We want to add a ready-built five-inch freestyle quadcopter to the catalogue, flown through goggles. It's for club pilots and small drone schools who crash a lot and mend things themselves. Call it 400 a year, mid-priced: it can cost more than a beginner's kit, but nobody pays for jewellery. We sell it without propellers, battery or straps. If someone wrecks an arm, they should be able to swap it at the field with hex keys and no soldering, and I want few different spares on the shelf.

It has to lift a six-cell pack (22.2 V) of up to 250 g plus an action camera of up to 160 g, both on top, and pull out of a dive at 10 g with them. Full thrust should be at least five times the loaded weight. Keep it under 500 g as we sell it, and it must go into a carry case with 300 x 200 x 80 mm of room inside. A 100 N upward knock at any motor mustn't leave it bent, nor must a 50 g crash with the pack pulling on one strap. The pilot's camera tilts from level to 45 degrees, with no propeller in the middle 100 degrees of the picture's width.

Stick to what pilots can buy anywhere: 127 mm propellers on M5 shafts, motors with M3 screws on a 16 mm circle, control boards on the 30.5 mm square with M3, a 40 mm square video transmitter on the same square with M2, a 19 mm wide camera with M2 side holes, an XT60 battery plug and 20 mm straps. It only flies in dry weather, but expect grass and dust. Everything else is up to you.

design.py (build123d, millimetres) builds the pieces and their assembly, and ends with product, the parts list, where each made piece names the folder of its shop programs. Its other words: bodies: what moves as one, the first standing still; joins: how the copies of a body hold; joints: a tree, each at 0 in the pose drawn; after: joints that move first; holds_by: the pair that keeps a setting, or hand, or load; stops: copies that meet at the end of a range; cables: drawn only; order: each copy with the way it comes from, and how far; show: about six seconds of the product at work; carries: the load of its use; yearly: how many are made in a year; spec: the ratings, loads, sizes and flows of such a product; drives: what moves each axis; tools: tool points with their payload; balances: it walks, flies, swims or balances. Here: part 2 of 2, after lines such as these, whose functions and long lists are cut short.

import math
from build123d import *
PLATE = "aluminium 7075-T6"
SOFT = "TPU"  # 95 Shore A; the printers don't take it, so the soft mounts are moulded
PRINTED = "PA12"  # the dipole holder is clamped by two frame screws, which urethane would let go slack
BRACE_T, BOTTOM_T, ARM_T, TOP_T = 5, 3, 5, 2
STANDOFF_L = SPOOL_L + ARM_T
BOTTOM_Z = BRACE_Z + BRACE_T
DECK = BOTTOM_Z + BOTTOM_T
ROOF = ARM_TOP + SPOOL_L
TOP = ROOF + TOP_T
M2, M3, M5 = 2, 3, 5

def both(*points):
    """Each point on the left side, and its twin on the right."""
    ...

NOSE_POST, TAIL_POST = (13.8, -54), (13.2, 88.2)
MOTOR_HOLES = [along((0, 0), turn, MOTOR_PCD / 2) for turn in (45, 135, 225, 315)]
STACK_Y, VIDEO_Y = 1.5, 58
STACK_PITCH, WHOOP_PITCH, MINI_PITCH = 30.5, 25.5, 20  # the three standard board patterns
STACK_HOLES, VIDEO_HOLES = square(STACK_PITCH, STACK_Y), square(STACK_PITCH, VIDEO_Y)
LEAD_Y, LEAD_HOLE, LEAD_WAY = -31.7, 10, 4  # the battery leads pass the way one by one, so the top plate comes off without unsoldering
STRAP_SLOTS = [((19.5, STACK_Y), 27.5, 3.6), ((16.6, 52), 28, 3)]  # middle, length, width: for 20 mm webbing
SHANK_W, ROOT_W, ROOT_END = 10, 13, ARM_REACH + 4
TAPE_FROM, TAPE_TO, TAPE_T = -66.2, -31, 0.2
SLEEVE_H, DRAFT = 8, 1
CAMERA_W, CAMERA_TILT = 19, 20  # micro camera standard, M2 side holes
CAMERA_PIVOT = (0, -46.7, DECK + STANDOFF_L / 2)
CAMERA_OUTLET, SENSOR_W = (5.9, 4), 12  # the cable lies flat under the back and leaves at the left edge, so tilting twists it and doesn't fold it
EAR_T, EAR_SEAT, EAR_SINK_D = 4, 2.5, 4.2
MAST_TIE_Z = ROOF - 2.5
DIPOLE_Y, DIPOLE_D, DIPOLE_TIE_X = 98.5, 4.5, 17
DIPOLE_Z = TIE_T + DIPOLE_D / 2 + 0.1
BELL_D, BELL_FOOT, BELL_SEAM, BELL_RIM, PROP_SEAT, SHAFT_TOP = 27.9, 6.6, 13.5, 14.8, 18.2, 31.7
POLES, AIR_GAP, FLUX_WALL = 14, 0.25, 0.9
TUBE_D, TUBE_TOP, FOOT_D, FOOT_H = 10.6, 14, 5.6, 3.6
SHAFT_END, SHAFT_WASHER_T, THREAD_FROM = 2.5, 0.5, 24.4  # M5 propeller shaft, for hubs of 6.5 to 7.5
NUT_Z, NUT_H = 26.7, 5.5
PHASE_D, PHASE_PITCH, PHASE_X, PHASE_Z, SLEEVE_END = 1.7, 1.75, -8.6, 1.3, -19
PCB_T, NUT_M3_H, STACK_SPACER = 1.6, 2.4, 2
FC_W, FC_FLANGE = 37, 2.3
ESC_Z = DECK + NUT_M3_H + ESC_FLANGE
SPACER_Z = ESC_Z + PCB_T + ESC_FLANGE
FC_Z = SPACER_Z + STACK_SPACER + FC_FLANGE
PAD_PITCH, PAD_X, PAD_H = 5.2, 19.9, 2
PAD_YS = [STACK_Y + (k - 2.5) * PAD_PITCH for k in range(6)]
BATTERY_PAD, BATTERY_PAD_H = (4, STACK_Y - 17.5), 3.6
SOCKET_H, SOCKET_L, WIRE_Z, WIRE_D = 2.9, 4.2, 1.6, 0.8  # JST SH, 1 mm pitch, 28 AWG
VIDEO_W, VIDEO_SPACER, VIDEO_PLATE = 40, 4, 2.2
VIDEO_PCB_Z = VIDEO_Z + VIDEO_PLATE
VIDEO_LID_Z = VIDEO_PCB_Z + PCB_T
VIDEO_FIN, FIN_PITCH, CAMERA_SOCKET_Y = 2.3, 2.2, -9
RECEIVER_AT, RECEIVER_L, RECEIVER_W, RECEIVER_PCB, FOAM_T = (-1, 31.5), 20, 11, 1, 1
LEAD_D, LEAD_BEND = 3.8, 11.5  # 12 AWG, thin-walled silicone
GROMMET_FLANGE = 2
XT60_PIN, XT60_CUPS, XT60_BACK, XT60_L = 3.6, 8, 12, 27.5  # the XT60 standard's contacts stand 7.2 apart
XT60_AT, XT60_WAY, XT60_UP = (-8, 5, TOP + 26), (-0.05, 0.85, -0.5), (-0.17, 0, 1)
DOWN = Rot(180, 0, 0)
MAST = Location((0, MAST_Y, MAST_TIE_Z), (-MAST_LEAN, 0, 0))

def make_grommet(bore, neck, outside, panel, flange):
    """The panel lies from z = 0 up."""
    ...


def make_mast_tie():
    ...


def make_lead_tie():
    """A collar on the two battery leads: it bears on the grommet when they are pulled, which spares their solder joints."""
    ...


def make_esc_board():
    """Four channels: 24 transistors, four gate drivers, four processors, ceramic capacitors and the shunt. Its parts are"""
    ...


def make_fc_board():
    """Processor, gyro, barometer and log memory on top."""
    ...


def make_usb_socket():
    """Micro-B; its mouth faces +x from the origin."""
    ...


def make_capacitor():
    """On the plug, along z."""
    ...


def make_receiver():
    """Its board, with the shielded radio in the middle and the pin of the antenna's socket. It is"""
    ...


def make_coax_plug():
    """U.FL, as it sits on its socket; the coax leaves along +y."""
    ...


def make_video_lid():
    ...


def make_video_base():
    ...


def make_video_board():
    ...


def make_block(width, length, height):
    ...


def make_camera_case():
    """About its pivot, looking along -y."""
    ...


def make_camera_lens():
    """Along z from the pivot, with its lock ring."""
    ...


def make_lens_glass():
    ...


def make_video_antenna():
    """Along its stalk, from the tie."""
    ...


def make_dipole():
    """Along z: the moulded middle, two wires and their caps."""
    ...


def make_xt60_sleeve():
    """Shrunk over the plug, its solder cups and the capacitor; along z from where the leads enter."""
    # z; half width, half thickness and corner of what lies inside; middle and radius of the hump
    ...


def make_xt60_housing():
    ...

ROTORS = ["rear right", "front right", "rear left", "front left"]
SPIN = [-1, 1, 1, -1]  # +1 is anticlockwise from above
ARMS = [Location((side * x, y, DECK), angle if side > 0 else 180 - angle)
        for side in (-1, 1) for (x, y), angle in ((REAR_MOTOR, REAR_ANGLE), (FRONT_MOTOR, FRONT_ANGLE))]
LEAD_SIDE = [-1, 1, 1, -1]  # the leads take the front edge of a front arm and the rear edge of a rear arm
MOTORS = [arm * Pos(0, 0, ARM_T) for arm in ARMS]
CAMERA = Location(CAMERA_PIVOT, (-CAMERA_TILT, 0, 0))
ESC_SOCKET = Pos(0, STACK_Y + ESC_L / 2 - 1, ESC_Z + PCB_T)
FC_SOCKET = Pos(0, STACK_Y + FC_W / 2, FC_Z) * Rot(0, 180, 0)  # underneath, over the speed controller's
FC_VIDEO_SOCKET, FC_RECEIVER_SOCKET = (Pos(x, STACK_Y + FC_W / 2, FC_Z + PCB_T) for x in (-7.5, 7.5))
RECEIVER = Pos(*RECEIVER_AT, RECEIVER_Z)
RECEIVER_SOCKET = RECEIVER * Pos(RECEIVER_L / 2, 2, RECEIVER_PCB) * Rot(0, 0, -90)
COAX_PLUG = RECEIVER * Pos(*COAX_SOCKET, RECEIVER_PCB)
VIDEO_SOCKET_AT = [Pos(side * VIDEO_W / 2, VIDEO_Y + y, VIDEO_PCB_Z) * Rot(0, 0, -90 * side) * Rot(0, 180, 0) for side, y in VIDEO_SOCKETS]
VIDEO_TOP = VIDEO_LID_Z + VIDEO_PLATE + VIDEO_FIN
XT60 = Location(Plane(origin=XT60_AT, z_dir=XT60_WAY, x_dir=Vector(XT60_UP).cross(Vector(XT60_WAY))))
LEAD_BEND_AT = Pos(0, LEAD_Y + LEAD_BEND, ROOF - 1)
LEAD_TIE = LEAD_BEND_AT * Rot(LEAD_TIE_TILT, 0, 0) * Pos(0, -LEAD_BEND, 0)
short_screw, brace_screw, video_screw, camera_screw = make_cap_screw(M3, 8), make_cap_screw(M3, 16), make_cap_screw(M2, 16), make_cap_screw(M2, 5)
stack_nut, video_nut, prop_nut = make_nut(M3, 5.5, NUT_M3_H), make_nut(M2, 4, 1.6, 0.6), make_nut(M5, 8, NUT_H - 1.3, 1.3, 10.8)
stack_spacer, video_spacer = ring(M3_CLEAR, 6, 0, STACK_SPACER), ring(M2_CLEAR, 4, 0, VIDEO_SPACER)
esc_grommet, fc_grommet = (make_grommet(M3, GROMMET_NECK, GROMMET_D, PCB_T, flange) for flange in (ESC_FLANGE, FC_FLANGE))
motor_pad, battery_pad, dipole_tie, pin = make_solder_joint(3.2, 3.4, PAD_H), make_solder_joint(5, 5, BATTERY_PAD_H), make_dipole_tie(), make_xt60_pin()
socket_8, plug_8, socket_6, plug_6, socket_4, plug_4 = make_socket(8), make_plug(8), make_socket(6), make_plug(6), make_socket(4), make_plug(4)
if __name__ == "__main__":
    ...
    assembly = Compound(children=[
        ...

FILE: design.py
        *[Pos(*at, z) * stack_nut for z in (DECK, FC_Z + PCB_T + FC_FLANGE) for at in STACK_HOLES],  # Stack nut
        *[Pos(*at, SPACER_Z) * stack_spacer for at in STACK_HOLES],  # Stack spacer
        *[Pos(*at, ESC_Z) * esc_grommet for at in STACK_HOLES],  # ESC grommet
        *[Pos(*at, FC_Z) * fc_grommet for at in STACK_HOLES],  # FC grommet
        Pos(0, STACK_Y, ESC_Z) * make_esc_board(),  # ESC board-1
        *[Pos(*at, ESC_Z + PCB_T) * motor_pad for at in both(*[(PAD_X, y) for y in PAD_YS])],  # Motor pad
        *[Pos(*at, ESC_Z + PCB_T) * battery_pad for at in both(BATTERY_PAD)],  # Battery pad
        ESC_SOCKET * socket_8,  # ESC socket-1
        LEAD_TIE * make_lead_tie(),  # Lead tie-1
        Pos(0, STACK_Y, FC_Z) * make_fc_board(),  # FC board-1
        Pos(FC_W / 2 + 0.5, STACK_Y + 6.3, FC_Z + PCB_T) * make_usb_socket(),  # USB socket-1
        FC_SOCKET * socket_8,  # FC harness socket-1
        FC_VIDEO_SOCKET * socket_6,  # FC video socket-1
        FC_RECEIVER_SOCKET * socket_4,  # FC receiver socket-1
        *[at * plug_8 for at in (ESC_SOCKET, FC_SOCKET)],  # Harness plug
        *[at * plug_6 for at in (FC_VIDEO_SOCKET, VIDEO_SOCKET_AT[1])],  # Video plug
        Pos(0, VIDEO_Y, VIDEO_PCB_Z) * DOWN * make_video_base(),  # Video lower sink-1
        Pos(0, VIDEO_Y, VIDEO_PCB_Z) * make_video_board(),  # Video board-1
        Pos(0, VIDEO_Y, VIDEO_LID_Z) * make_video_lid(),  # Video upper sink-1
        *[at * socket_6 for at in VIDEO_SOCKET_AT],  # Video socket
        Pos(0, VIDEO_Y + CAMERA_SOCKET_Y + 7, VIDEO_TOP) * make_block(15, 10, 1.2),  # Camera cable retainer-1
        *[Pos(*at, BOTTOM_Z) * DOWN * video_screw for at in VIDEO_HOLES],  # Video screw
        *[Pos(*at, DECK) * video_spacer for at in VIDEO_HOLES],  # Video spacer
        *[Pos(*at, VIDEO_LID_Z + VIDEO_PLATE) * video_nut for at in VIDEO_HOLES],  # Video nut
        Pos(*RECEIVER_AT, DECK) * make_block(RECEIVER_L, RECEIVER_W, FOAM_T),  # Foam tape-1
        RECEIVER * make_receiver(),  # Receiver-1
        RECEIVER_SOCKET * socket_4,  # Receiver socket-1
        *[at * plug_4 for at in (FC_RECEIVER_SOCKET, RECEIVER_SOCKET)],  # Receiver plug
        COAX_PLUG * make_coax_plug(),  # Coax plug-1
        CAMERA * make_camera_case(),  # Camera case-1
        CAMERA * Rot(90, 0, 0) * make_camera_lens(),  # Camera lens-1
        CAMERA * Rot(90, 0, 0) * make_lens_glass(),  # Lens glass-1
        CAMERA * Pos(0, 6.3, 0) * Rot(90, 0, 0) * make_block(SENSOR_W, 16.5, PCB_T),  # Camera sensor board-1
        *[CAMERA * Rot(0, turn, 0) * Pos(0, 0, CAMERA_W / 2 + EAR_SEAT) * camera_screw for turn in (90, -90)],  # Camera screw
        MAST * make_video_antenna(),  # Video antenna-1
        Pos(0, 0, MAST_TIE_Z) * make_mast_tie(),  # Mast tie-1
        Pos(0, DIPOLE_Y, DIPOLE_Z) * Rot(0, 90, 0) * make_dipole(),  # Receiver dipole-1
        *[Location(Plane.YZ.offset(x)) * dipole_tie for x in (DIPOLE_TIE_X, -DIPOLE_TIE_X)],  # Dipole tie
        Pos(0, LEAD_Y, ROOF) * make_grommet(2 * LEAD_D + 0.2, LEAD_HOLE, 13.2, TOP_T, GROMMET_FLANGE),  # Lead grommet-1
        XT60 * make_xt60_housing(),  # Battery plug-1
        *[XT60 * Pos(at) * pin for at in both((XT60_PIN, 0, 0))],  # Plug pin
        XT60 * make_capacitor(),  # Capacitor-1
        XT60 * make_xt60_sleeve(),  # Plug sleeve-1
    ])


# ---------------------------------------------------------------- Product
def copies(name, count, first=1):
    return [f"{name}-{k}" for k in range(first, first + count)]


def made(folder, material, finish):
    return {"folder": folder, "material": material, "finish": finish}


def bought(name, material, finish, grams, **more):
    return {"bought": name, "material": material, "finish": finish, "grams": grams, **more}


def thread(male, d, pitch, start, end):
    return {"male": male, "d": d, "pitch": pitch, "from": start, "to": end}


def rotor(n):
    return [f"{name}-{n}" for name in ("Motor shaft", "Bell", "Flux ring", "Preload ring", "Shaft washer", "Shaft screw")] + \
        copies("Bearing inner ring", 2, 2 * n - 1) + copies("Rotor magnet", POLES, POLES * (n - 1) + 1)


def stator(n):
    return [f"{name}-{n}" for name in ("Motor base", "Stator core", "Stator winding", "Lead sleeve")] + copies("Bearing outer ring", 2, 2 * n - 1)


def cable(d, finish, points, first=None, last=None, bodies=()):
    """A lead through the points; at each it follows the circle through that point and its neighbours."""
    points = [Vector(p) for p in points]
    chords = [b - a for a, b in zip(points, points[1:])]
    ways = [Vector(first or chords[0]), *[a * b.dot(b) + b * a.dot(a) for a, b in zip(chords, chords[1:])], Vector(last or chords[-1])]
    on = [*bodies, *["frame"] * len(points)]
    return {"d": d, "finish": finish, "through": [[body, [round(v, 2) for v in p], [round(v, 3) for v in way.normalized()]] for body, p, way in zip(on, points, ways)]}


def spot(place, x, y, z):
    return (place * Pos(x, y, z)).position


CURLS = [[(-23.7, 5.7, 5.8), (-24.5, 6.5, 5.1)], [(-24.5, 4.1, 6.9), (-26.6, 6.1, 5.1)], [(-25.6, 3.2, 7.6), (-28, 5.6, 5.7)]]  # soft silicone leads over the arm's edge

CAMERA_LOOP = [(20, -38.6, 12.2), (21.5, -31.5, 15.8), (14.5, -25, 18)]


def phase_lead(n, k):
    """Lead k of motor n: out of the sleeve, over the arm's edge, along under the tape, and over the speed controller to its pad."""
    arm, side, left, front = ARMS[n], LEAD_SIDE[n], 1 if n > 1 else -1, n % 2
    across, high, beside, level = (1 - k) * PHASE_PITCH, ARM_T + PHASE_Z, SHANK_W / 2 + PHASE_D / 2 + 0.15, ARM_T / 2 + (k - 1) * PHASE_D
    on_arm = [*[(x, across, high) for x in (PHASE_X - 0.3, SLEEVE_END + 2, SLEEVE_END)], *CURLS[k], *[(x, beside, level) for x in (TAPE_TO, TAPE_TO - 2, TAPE_FROM + 2, TAPE_FROM)],
              (-73, ROOT_W / 2 + 1.1, level + 0.1), (-84, ROOT_W / 2 + 1.3, level + 2)]
    way = -1 if front else 1
    lane, pad, top = 10.4 - 1.75 * k, (2.5 - k) * PAD_PITCH, ESC_Z + PCB_T
    inside = [(17 - 0.9 * k, 29.3 + 0.3 * k if front else 25.8 + 0.7 * k, top + 1.2 + 1.8 * k), (lane + 0.6, 21, top + 3.6 + 0.9 * k), (lane, 15.5 - 3.7 * k, top + 3.9),
              (lane + 4.5, 10.2 - 3.7 * k, top + 2.9), (PAD_X - 1.2, pad - 1 + k / 2, top + 1.6)]
    return cable(PHASE_D, "black rubber", [spot(arm, x, side * y, z) for x, y, z in on_arm] + [(left * x, STACK_Y + way * y, z) for x, y, z in inside])


def battery_lead(side, finish, arch):
    """From its pad in one bend through the tie and the grommet, and in an arch to its pin in the plug."""
    pad = (side * BATTERY_PAD[0], BATTERY_PAD[1] - 2, ROOF - 1 - LEAD_BEND)
    bend = [spot(LEAD_BEND_AT * Rot(turn, 0, 0), side * x, -LEAD_BEND, 0) for turn, x in ((90, 3.9), (60, 3), (30, 2.1), (0, LEAD_D / 2))]
    plug = [spot(XT60, -side * 2.6, 0, 0), spot(XT60, -side * XT60_PIN, 0, XT60_CUPS)]
    return cable(LEAD_D, finish, [pad, *bend, (side * LEAD_D / 2, LEAD_Y, TOP + GROMMET_FLANGE), *arch, *plug], first=(0, -1, 0), last=XT60_WAY)


def plugged(socket, x):
    """From a socket's contact out through its plug."""
    return [spot(socket, x, y, WIRE_Z) for y in (-3, 1.4, 1.8)]


def harness_wire(k, finish):
    """One of eight wires in a loop behind the stack."""
    low, high = plugged(ESC_SOCKET, k - 3.5), plugged(FC_SOCKET, 3.5 - k)
    middle = (low[-1] + high[-1]) / 2
    return cable(WIRE_D, finish, [*low, *[middle + (0, y, z) for y, z in ((2.6, -2.6), (5, -3.2), (7.3, -2.2), (8.2, 0), (7.3, 2.2), (5, 3.2), (2.6, 2.6))], *high[::-1]])


def video_wire(k, finish):
    """One of four wires from the flight controller down and round the video unit's front right corner."""
    way = [(-9.5 + k, 29 + 0.5 * k, DECK + 14.5), (-14 + 0.5 * k, 33.2 + 0.9 * k, DECK + 6), (-22 - 0.2 * k, 37.5 + 0.2 * k, DECK + 0.8 + 0.8 * k),
           (-25.3 - 0.8 * k, 45.5 + 0.3 * k, DECK + 1.4 + 0.3 * k)]
    return cable(WIRE_D, finish, [*plugged(FC_VIDEO_SOCKET, k - 1.5), *way, *plugged(VIDEO_SOCKET_AT[1], 1.5 - k)[::-1]])


def receiver_wire(k, finish):
    """One of four wires from the flight controller down to the receiver, with a plug at each end."""
    s = k - 1.5
    way = [(8.2 + s, 27, DECK + 17), (12 + 0.8 * s, 32 - 0.6 * s, DECK + 13), (15.4, 33.5 - s, DECK + 7.2)]
    return cable(WIRE_D, finish, [*plugged(FC_RECEIVER_SOCKET, s), *way, *plugged(RECEIVER_SOCKET, s)[::-1]])


def camera_lead(k):
    """One of two micro-coaxial bundles from the sensor board to the video unit. A loop beside the camera pays out for the tilt;
    over the flight controller they lie flat, under the battery strap's way."""
    s = 1.3 * (k - 0.5)
    out = [spot(CAMERA, x, CAMERA_OUTLET[0], CAMERA_OUTLET[1] + s) for x in (SENSOR_W / 2, CAMERA_W / 2, CAMERA_W / 2 + 0.5)]
    loop = [(x, y, DECK + z + s) for x, y, z in CAMERA_LOOP]
    way = [(9 + 0.9 * s, -19, DECK + 18 + 0.8 * s), *[(x + s, y, DECK + 18.2) for x, y in ((4, -10), (1, 4), (0.5, 20))], (0.5 + s, 30, DECK + 17.4), (0.3 + s, 39, DECK + 15)]
    return cable(1.2, "black rubber", out + loop + way + [(s, VIDEO_Y + CAMERA_SOCKET_Y - 2, VIDEO_TOP + 1)], last=(0, 1, 0), bodies=["camera"] * 3)


MOTOR = "brushless outrunner motor 2306, 1950 KV, 25.2 V 40 A, shaft M5, bearings 684ZZ"
ESC = "four-in-one brushless speed controller, 3 to 6 cells, 4 x 50 A, with current limit, 30.5 mm pattern"
FC = "flight controller F7 with gyro and barometer, 3 to 6 cells, 5 V 2.5 A and 10 V 2 A out, 30.5 mm pattern"
VIDEO = "digital video transmitter 5.8 GHz, 7 to 25 V 8 W, 30.5 mm pattern"
MICRO_CAMERA = "digital micro FPV camera 19 mm, 5 V 0.5 W, with brass M2 inserts"
PLUG = "XT60 male plug, 60 A steady and 180 A peak, on 12 AWG leads, with a 470 uF 35 V low-ESR capacitor, in shrink sleeve"
RADIO, TIE = "868 MHz radio receiver, 5 V 0.3 W, lacquered, with JST SH and U.FL sockets", "cable tie 2.5 x 100, nylon, 80 N"
ANODISED, URETHANE, RED_SINK = "black anodised", "#1c1c1e plastic", "#c22a26 paint"
DARK_BELL, BLACK_STEEL = "#2c2e33 paint", "blackened steel"
WHITE, RED_WIRE, YELLOW_WIRE = "#eeeadc plastic", "#e8402e plastic", "#e0c030 plastic"
CAMERA_RANGE = [-0.6 - CAMERA_TILT, 88 - CAMERA_TILT]  # between the stops; it is used from level to 75 degrees up
CAMERA_DROP = -3.7  # with the brackets pushed down so far, the lens passes under the top plate and the case dips into the window
CAMERA_SLIDE = [(SLEEVE_H - STANDOFF_L) / 2, 1.4]  # the sleeves slide on their standoffs between the two plates

PIECES = {
    "Bottom plate": made("bottom_plate", PLATE, ANODISED),
    "Top plate": made("top_plate", PLATE, ANODISED),
    "Front brace": made("front_brace", PLATE, ANODISED),
    "Arm": made("arm", PLATE, ANODISED),
    "Spool standoff": made("spool_standoff", "aluminium 6061-T6", ANODISED),
    "Long standoff": made("long_standoff", "aluminium 6061-T6", ANODISED),
    "Brace spacer": made("brace_spacer", "aluminium 6061-T6", ANODISED),
    "Camera bracket": made("camera_bracket", SOFT, URETHANE),
    "Antenna holder": made("antenna_holder", SOFT, URETHANE),
    "Dipole holder": made("dipole_holder", PRINTED, URETHANE),
    "Top screw": {"bought": "ISO4762 M3x8", "finish": "stainless steel"},
    "Black top screw": {"bought": "ISO4762 M3x8", "finish": BLACK_STEEL},
    "Arm screw": {"bought": "ISO7380 M3x16", "finish": "stainless steel"},
    "Nose screw": {"bought": "ISO7380 M3x16", "finish": BLACK_STEEL},
    "Tail screw": bought("flanged button head screw ISO 7380-2 M3 x 12", "steel", BLACK_STEEL, 0.9, threads=[thread(True, M3, 0.5, [0, 0, 0], [0, 0, -12])]),
    "Motor screw": {"bought": "ISO4762 M3x8", "finish": BLACK_STEEL},
    "Brace screw": {"bought": "ISO4762 M3x16", "finish": BLACK_STEEL},
    "Motor base": bought(MOTOR, "aluminium 7075", DARK_BELL, 3.4, threads=[
        thread(False, M3, 0.5, [*at, 0], [*at, FOOT_H]) for at in MOTOR_HOLES]),
    "Stator core": bought(MOTOR, "electrical steel", "#30342f paint", 7.4),
    "Stator winding": bought(MOTOR, "copper", "#b03a24 paint", 5.6),
    "Lead sleeve": bought(MOTOR, "polyolefin", "black rubber", 0.2),
    "Bearing outer ring": bought(MOTOR, "bearing steel", "steel", 0.7),
    "Bearing inner ring": bought(MOTOR, "bearing steel", "steel", 0.3),
    "Bell": bought(MOTOR, "aluminium 7075", DARK_BELL, 2.2),
    "Flux ring": bought(MOTOR, "steel", DARK_BELL, 4.1),
    "Rotor magnet": bought(MOTOR, "neodymium N52H", "nickel", 0.36),
    "Motor shaft": bought(MOTOR, "titanium", "stainless steel", 1.9, threads=[
        thread(True, M5, 0.8, [0, 0, SHAFT_TOP], [0, 0, THREAD_FROM]), thread(False, M3, 0.5, [0, 0, SHAFT_END], [0, 0, SHAFT_END + 6])]),
    "Preload ring": bought(MOTOR, "rubber NBR", "black rubber", 0.02),
    "Shaft washer": bought(MOTOR, "brass", "brass", 0.1),
    "Shaft screw": bought(MOTOR, "steel", BLACK_STEEL, 0.45, threads=[thread(True, M3, 0.5, [0, 0, 0], [0, 0, -5])]),
    "Propeller nut": bought("flanged nyloc nut M5, low, self-locking by its nylon insert", "steel", "nickel", 1.4, threads=[thread(False, M5, 0.8, [0, 0, 0], [0, 0, NUT_H - 0.5])]),
    "Arm tape": bought("cloth harness tape 38 mm", "fabric", "#29292b plastic", 0.4, flexible=True),
    "Stack screw": {"bought": "ISO7380 M3x25", "finish": BLACK_STEEL},
    "Stack nut": {"bought": "ISO4032 M3", "finish": BLACK_STEEL},
    "Stack spacer": bought("round spacer M3 x 2, bore 3.2, outside 6, nylon", "nylon", "black plastic", 0.05),
    "ESC grommet": bought("damping grommet M3 for a 4 mm hole, 7.6 high", "silicone", "black rubber", 0.15),
    "FC grommet": bought("damping grommet M3 for a 4 mm hole, 6.2 high", "silicone", "#d9b830 plastic", 0.12),
    "ESC board": bought(ESC, "FR4", "#17181a plastic", 12),
    "Motor pad": bought(ESC, "tin", "tin", 0.1),
    "Battery pad": bought(ESC, "tin", "tin", 0.4),
    "ESC socket": bought(ESC, "nylon", WHITE, 0.1),
    "Lead tie": bought(TIE, "pa66", "black plastic", 0.2, flexible=True),
    "FC board": bought(FC, "FR4", "#3a342a plastic", 7.5),
    "USB socket": bought(FC, "stainless steel", "stainless steel", 0.3),
    "FC harness socket": bought(FC, "nylon", WHITE, 0.1),
    "FC video socket": bought(FC, "nylon", WHITE, 0.1),
    "FC receiver socket": bought(FC, "nylon", WHITE, 0.1),
    "Harness plug": bought("JST SH plug, 8 ways", "nylon", WHITE, 0.1),
    "Video plug": bought("JST SH plug, 6 ways", "nylon", WHITE, 0.1),
    "Video lower sink": bought(VIDEO, "aluminium", RED_SINK, 10),
    "Video board": bought(VIDEO, "FR4", "#77694f plastic", 6.5),
    "Video upper sink": bought(VIDEO, "aluminium", RED_SINK, 10.5),
    "Video socket": bought(VIDEO, "nylon", WHITE, 0.1),
    "Camera cable retainer": bought(VIDEO, "aluminium", "#55565a paint", 0.6),
    "Video screw": {"bought": "ISO4762 M2x16", "finish": "stainless steel"},
    "Video spacer": bought("round spacer M2 x 4, bore 2.2, outside 4, nylon", "nylon", "black plastic", 0.03),
    "Video nut": {"bought": "ISO10511 M2", "finish": "stainless steel"},
    "Foam tape": bought("double-sided foam tape 20 x 11 x 1", "foam", "black rubber", 0.1),
    "Receiver": bought(RADIO, "FR4", "black plastic", 1),
    "Receiver socket": bought(RADIO, "nylon", WHITE, 0.1),
    "Receiver plug": bought("JST SH plug, 4 ways", "nylon", WHITE, 0.1),
    "Coax plug": bought("U.FL plug for 1.13 mm coax", "brass", "gold", 0.05),
    "Camera case": bought(MICRO_CAMERA, "PC-ABS", "black plastic", 2.6, threads=[
        thread(False, M2, 0.4, [side * CAMERA_W / 2, 0, 0], [side * (CAMERA_W / 2 - 3.2), 0, 0]) for side in (1, -1)]),
    "Camera lens": bought(MICRO_CAMERA, "aluminium", ANODISED, 3.6),
    "Lens glass": bought(MICRO_CAMERA, "glass", "#10141c plastic", 0.2),
    "Camera sensor board": bought(MICRO_CAMERA, "FR4", "green plastic", 1.2),
    "Camera screw": {"bought": "ISO4762 M2x5", "finish": "stainless steel"},
    "Video antenna": bought("5.8 GHz circular-polarised antenna on a semi-rigid stalk", "PC", "black plastic", 3),
    "Mast tie": bought(TIE, "pa66", "black plastic", 0.2, flexible=True),
    "Receiver dipole": bought("868 MHz T dipole antenna", "TPU", "black plastic", 3.4),
    "Dipole tie": bought(TIE, "pa66", "black plastic", 0.2, flexible=True),
    "Lead grommet": bought("rubber grommet for a 10 mm hole, 10 x 7.8, 2 mm panel", "rubber", "black rubber", 0.6),
    "Battery plug": bought(PLUG, "nylon", "#e0b020 plastic", 1.4),
    "Plug pin": bought(PLUG, "brass", "gold", 1),
    "Capacitor": bought(PLUG, "aluminium", "#15151a plastic", 2),
    "Plug sleeve": bought(PLUG, "polyolefin", "black rubber", 2.5),
}

# Supply rails
#   Battery: 22.2 V (25.2 V full), from a six-cell pack through the XT60 plug, which carries the capacitor, and the 12 AWG pair to the speed controller's two pads.
#     The red lead and the capacitor's plus leg are soldered to the contact on the plug's flat side, the black lead and the minus leg to that on its cut side.
#     Rated: a propeller takes 0.09 N m at 21,000 rpm, or 200 W; the controller steps down at 57% duty, so 20 A in each motor is 45 A in all from the pack.
#     Peak: 160 A, to which the controller's limit is set, for the seconds of a climb; the leads (5.2 milliohms a metre) then warm by 12 K a second.
#   Motors 1 to 4: one 50 A channel of the speed controller each, 40 A peak, through three 20 AWG leads. They have no brake or encoder: the idle phase gives the position.
#   Flight controller: battery voltage, 0.7 A, through the eight-way harness, which also takes the four motor signals, current sense and telemetry. Gyro and barometer are on the board.
#   10 V, 0.9 A of the flight controller's 2 A: the video unit, through four wires (supply and serial pair) in six-way plugs. It feeds the camera 5 V through the camera cable.
#   5 V, 0.1 A of the flight controller's 2.5 A: the receiver, through four wires (supply and serial pair) in four-way plugs. Its dipole's coax ends in a U.FL plug.
#   There is no switch, fuse or stop button: the flight controller watches current and voltage, disarming or a lost link stops the motors, and the plug isolates them.
CABLES = [
    *[phase_lead(n, k) for n in range(4) for k in range(3)],
    battery_lead(-1, RED_WIRE, [(-2.5, -29.9, TOP + 11), (-3.8, -25.7, TOP + 20), (-5.8, -19, TOP + 27.6), (-8.6, -8, TOP + 30.6)]),
    battery_lead(1, "black rubber", [(1.6, -29.9, TOP + 11), (0.4, -25.7, TOP + 20.5), (-1.6, -19, TOP + 28.4), (-4.2, -8, TOP + 31.6)]),
    *[harness_wire(k, finish) for k, finish in enumerate([RED_WIRE, "black rubber", *[WHITE] * 6])],
    *[video_wire(k, finish) for k, finish in enumerate([RED_WIRE, "black rubber", YELLOW_WIRE, WHITE])],
    *[receiver_wire(k, finish) for k, finish in enumerate([RED_WIRE, "black rubber", YELLOW_WIRE, WHITE])],
    *[camera_lead(k) for k in (0, 1)],
    cable(1.4, "black rubber", [spot(MAST, 0, 0, -7), (0, 93, VIDEO_LID_Z + 0.8), (0, VIDEO_Y + VIDEO_W / 2 + 2, VIDEO_LID_Z + 1)], first=(0, -0.1, -1), last=(0, -1, 0)),  # video coax
    cable(1.2, "black rubber", [(0, DIPOLE_Y + DIPOLE_D / 2, DIPOLE_Z), (0.5, DIPOLE_Y + 8, 9), (2.5, DIPOLE_Y + 4, 17.5), (3.5, 93, DECK + 11.5), (2, 78, DECK + 15), (-5, 52, DECK + 16.5),
                                (-5.5, 41, DECK + 15.8), (-6.5, 36.2, DECK + 11.5), (-8.2, 35.6, DECK + 7), spot(COAX_PLUG, 0, 3, 1.5)], first=(0, 1, 0), last=(0, -1, 0)),  # receiver coax
]

UP, BELOW = [0, 0, 1], [0, 0, -1]


def put(names, way=UP, travel=40):
    return {"put": names, "from": way, "travel": travel}


ESC_UNIT = ["ESC board-1", *copies("Motor pad", 12), *copies("Battery pad", 2), "ESC socket-1"]
FC_UNIT = ["FC board-1", "USB socket-1", "FC harness socket-1", "FC video socket-1", "FC receiver socket-1"]
VIDEO_UNIT = ["Video lower sink-1", "Video board-1", "Video upper sink-1", *copies("Video socket", 2), "Camera cable retainer-1"]
CAMERA_UNIT = ["Camera case-1", "Camera lens-1", "Lens glass-1", "Camera sensor board-1"]
SPOOLS_OF = [(6, 8), (2, 4), (5, 7), (1, 3)]  # each arm's inner and outer spool and screw
SCREWS_OF = [copies("Motor screw", count, first) for first, count in ((1, 4), (5, 2), (7, 4), (11, 2))]


def fit_arm(n):
    """The inner spool is started on its screw and left a turn slack: the arm's fork slides onto that screw, and the outer screw clocks it."""
    inner, outer = SPOOLS_OF[n - 1]
    return [put([f"Arm screw-{inner}"], BELOW), put([f"Spool standoff-{inner}"]), put([f"Arm-{n}"], [round(v, 4) for v in Plane(ARMS[n - 1]).x_dir]),
            put([f"Spool standoff-{outer}"]), put([f"Arm screw-{outer}"], BELOW), put(stator(n) + rotor(n)), put(SCREWS_OF[n - 1], BELOW)]


# Each part is screwed fast before the next is picked up; from the speed controller on, the frame stays upright
ORDER = [
    {"put": ["Bottom plate-1"]},
    put(copies("Stack screw", 4) + copies("Video screw", 4), BELOW), put(copies("Stack nut", 4)),
    *[step for n in (1, 2, 3, 4) for step in fit_arm(n)],
    {"group": "brace", "steps": [{"put": ["Front brace-1"]}, put(copies("Brace spacer", 4), travel=8)]},
    put(["@brace"], BELOW), put(copies("Brace screw", 4), BELOW),
    *[step for n in (1, 2) for step in (put([f"Long standoff-{n}"]), put([f"Nose screw-{n}"], BELOW))],
    put(["Dipole holder-1"], BELOW),
    *[step for n in (1, 2) for step in (put([f"Long standoff-{n + 2}"]), put([f"Tail screw-{n}"], BELOW))],
    {"group": "speed controller", "steps": [{"put": ESC_UNIT}, put(copies("ESC grommet", 4), travel=12)]},
    put(["@speed controller"]), put(copies("Stack spacer", 4)),
    {"put": copies("Arm tape", 4), "in_place": "wound"},
    put(["Foam tape-1"]), put(["Receiver-1", "Receiver socket-1"]), put(["Receiver plug-2"], [1, 0, 0], 5), put(["Coax plug-1"], travel=5),
    {"group": "flight controller", "steps": [{"put": FC_UNIT}, put(copies("FC grommet", 4), travel=12)]},
    put(["@flight controller"]), put(copies("Stack nut", 4, 5)), put([*copies("Harness plug", 2), "Video plug-1", "Receiver plug-1"], [0, 1, 0], 5),
    put(copies("Video spacer", 4)), put(VIDEO_UNIT), put(copies("Video nut", 4)), put(["Video plug-2"], [-1, 0, 0], 6),
    {"group": "camera", "steps": [{"put": CAMERA_UNIT}, put(["Camera bracket-1"], [1, 0, 0], 10), put(["Camera screw-1"], [1, 0, 0], 10),
                                  put(["Camera bracket-2"], [-1, 0, 0], 10), put(["Camera screw-2"], [-1, 0, 0], 10)]},
    put(["@camera"]), put(["Antenna holder-1"]),
    put(["Receiver dipole-1"], [0, 1, 0], 15), {"put": copies("Dipole tie", 2), "in_place": "tied"},
    # The battery leads, with their plug and the grommet threaded on, are soldered to the speed controller on the bench, so the craft is tested open.
    # The top plate then slides in from the tail and takes them in its notch, and the grommet is pushed down into the hole.
    put(["Battery plug-1", *copies("Plug pin", 2), "Capacitor-1", "Plug sleeve-1"]),
    {"put": ["Top plate-1"], "path": [[0, 0, 3], [0, 160, 0]]}, put(copies("Top screw", 8) + copies("Black top screw", 4)),
    put(["Lead grommet-1"], travel=8), {"put": ["Lead tie-1"], "in_place": "tied"},
    put(["Video antenna-1"], [0, 1, 0], 15), {"put": ["Mast tie-1"], "in_place": "tied"},
    put(copies("Propeller nut", 4)),
]


def spun(*turns):
    return {f"{name} motor": 360 * way * count for name, way, count in zip(ROTORS, SPIN, turns)}


product = {
    "name": "Five-inch freestyle FPV quadcopter",
    "yearly": 400,
    "pieces": PIECES,

    "bodies": {
        "frame": ["Bottom plate-1"],
        **{f"{name} rotor": rotor(n) + [f"Propeller nut-{n}"] for n, name in enumerate(ROTORS, 1)},
        "camera mount": copies("Camera bracket", 2),
        "camera": CAMERA_UNIT + copies("Camera screw", 2),
    },
    "joins": [
        *[["Antenna holder-1", post, "press"] for post in copies("Long standoff", 2, 3)],
        *[[spacer, "Front brace-1", "press"] for spacer in copies("Brace spacer", 4)],
        ["Mast tie-1", "Antenna holder-1", "tie"], ["Mast tie-1", "Video antenna-1", "tie"],
        *[[tie, held, "tie"] for tie in copies("Dipole tie", 2) for held in ("Dipole holder-1", "Receiver dipole-1")],
        *[[f"Arm tape-{n}", f"Arm-{n}", "glue"] for n in (1, 2, 3, 4)],
        ["Foam tape-1", "Bottom plate-1", "glue"], ["Receiver-1", "Foam tape-1", "glue"],
        *[[part, "ESC board-1", "solder"] for part in ESC_UNIT[1:]],
        *[["Capacitor-1", pin, "solder"] for pin in copies("Plug pin", 2)],
        ["Receiver socket-1", "Receiver-1", "solder"],
        *[[part, "FC board-1", "solder"] for part in FC_UNIT[1:]],
        *[[part, "Video board-1", "solder"] for part in copies("Video socket", 2)],
        *[[f"Shaft screw-{n}", f"Motor shaft-{n}", "glue"] for n in (1, 2, 3, 4)],  # the motor maker's thread locker
        # Removable thread locker, which the standoffs' screws get too
        *[[screw, f"Motor base-{n}", "glue"] for n, screws in enumerate(SCREWS_OF, 1) for screw in screws],
        *[[screw, f"Motor base-{n}", "glue"] for screw, n in zip(copies("Brace screw", 4), (4, 2, 4, 2))],
        *[[nut, screw, "glue"] for nut, screw in zip(copies("Stack nut", 4, 5), copies("Stack screw", 4))],
        *[[screw, "Camera case-1", "glue"] for screw in copies("Camera screw", 2)],  # a nylon locking patch, as liquid locker would crack the case
        # The plugs hold by their friction ribs, and pull out by hand
        ["Harness plug-1", "ESC socket-1", "press"], ["Harness plug-2", "FC harness socket-1", "press"],
        ["Video plug-1", "FC video socket-1", "press"], ["Video plug-2", "Video socket-2", "press"],
        ["Receiver plug-1", "FC receiver socket-1", "press"], ["Receiver plug-2", "Receiver socket-1", "press"], ["Coax plug-1", "Receiver-1", "press"],
        ["Lead grommet-1", "Top plate-1", "snap"],
    ],
    "joints": [
        *[{"name": f"{name} motor", "type": "hinge", "on": "frame", "moves": f"{name} rotor", "at": list(at.position), "axis": [0, 0, 1]} for name, at in zip(ROTORS, MOTORS)],
        {"name": "camera height", "type": "slide", "on": "frame", "moves": "camera mount", "at": [*NOSE_POST, CAMERA_PIVOT[2]], "axis": UP, "range": CAMERA_SLIDE,
         "holds_by": ["Camera bracket-1", "Long standoff-1"]},
        {"name": "camera tilt", "type": "hinge", "on": "camera mount", "moves": "camera", "at": list(CAMERA_PIVOT), "axis": [-1, 0, 0], "range": CAMERA_RANGE,
         "after": {"camera height": CAMERA_DROP}, "holds_by": ["Camera bracket-1", "Camera case-1"]},
    ],
    "stops": [{"joint": "camera height", "at": CAMERA_SLIDE[0], "between": ["Camera bracket-1", "Bottom plate-1"]},
              {"joint": "camera height", "at": CAMERA_SLIDE[1], "between": ["Camera case-1", "Top plate-1"]},
              {"joint": "camera tilt", "at": CAMERA_RANGE[0], "between": ["Camera lens-1", "Bottom plate-1"]},
              {"joint": "camera tilt", "at": CAMERA_RANGE[1], "between": ["Camera case-1", "Bottom plate-1"]}],
    # 4.9 mN m an ampere, less 1 A of idle current: 20 A steady, 40 A peak; 31,000 rpm under a propeller at 22.2 V
    "drives": [{"joint": f"{name} motor", "by": [f"Stator winding-{n}", f"Flux ring-{n}"], "rated": 0.09, "peak": 0.19, "speed": 31000 * 6, "brake": False}
               for n, name in enumerate(ROTORS, 1)],
    "tools": [{"on": "Top plate-1", "at": [0, STACK_Y, TOP], "payload_kg": 0.41}],  # a 250 g battery and a 160 g action camera
    "carries": [{"on": ["Top plate-1"], "newtons": 40}],  # that payload in a 10 g pull-out
    "balances": True,
    "cables": CABLES,
    "order": ORDER,
    "show": [
        {"move": {"camera height": CAMERA_DROP}, "seconds": 0.4},
        {"move": {"camera tilt": 75 - CAMERA_TILT}, "seconds": 0.7},
        {"move": {"camera tilt": 0}, "seconds": 0.6},
        {"move": {"camera height": 0, **spun(1, 1, 1, 1)}, "seconds": 0.9},
        {"move": spun(5, 5, 5, 5), "seconds": 1.4, "steady": True},
        {"move": spun(10, 8, 10, 8), "seconds": 1, "steady": True},
        {"move": spun(13, 13, 15, 11), "seconds": 1, "steady": True},  # yaw
    ],
    "spec": {"grams": 377, "volts": 22.2, "mates": [["Bottom plate-1", f"holes {STACK_PITCH}"]],
             "loads": [*[{"on": f"Arm-{n}", "newtons": 100, "way": UP, "at": list(MOTORS[n - 1].position)} for n in (1, 2)],  # a knock at a motor; full thrust is 15 N
                       {"on": "Top plate-1", "newtons": 125, "way": UP, "at": [0, STRAP_SLOTS[1][0][1], ROOF]}]},  # the battery on its rear strap in a 50 g crash
}
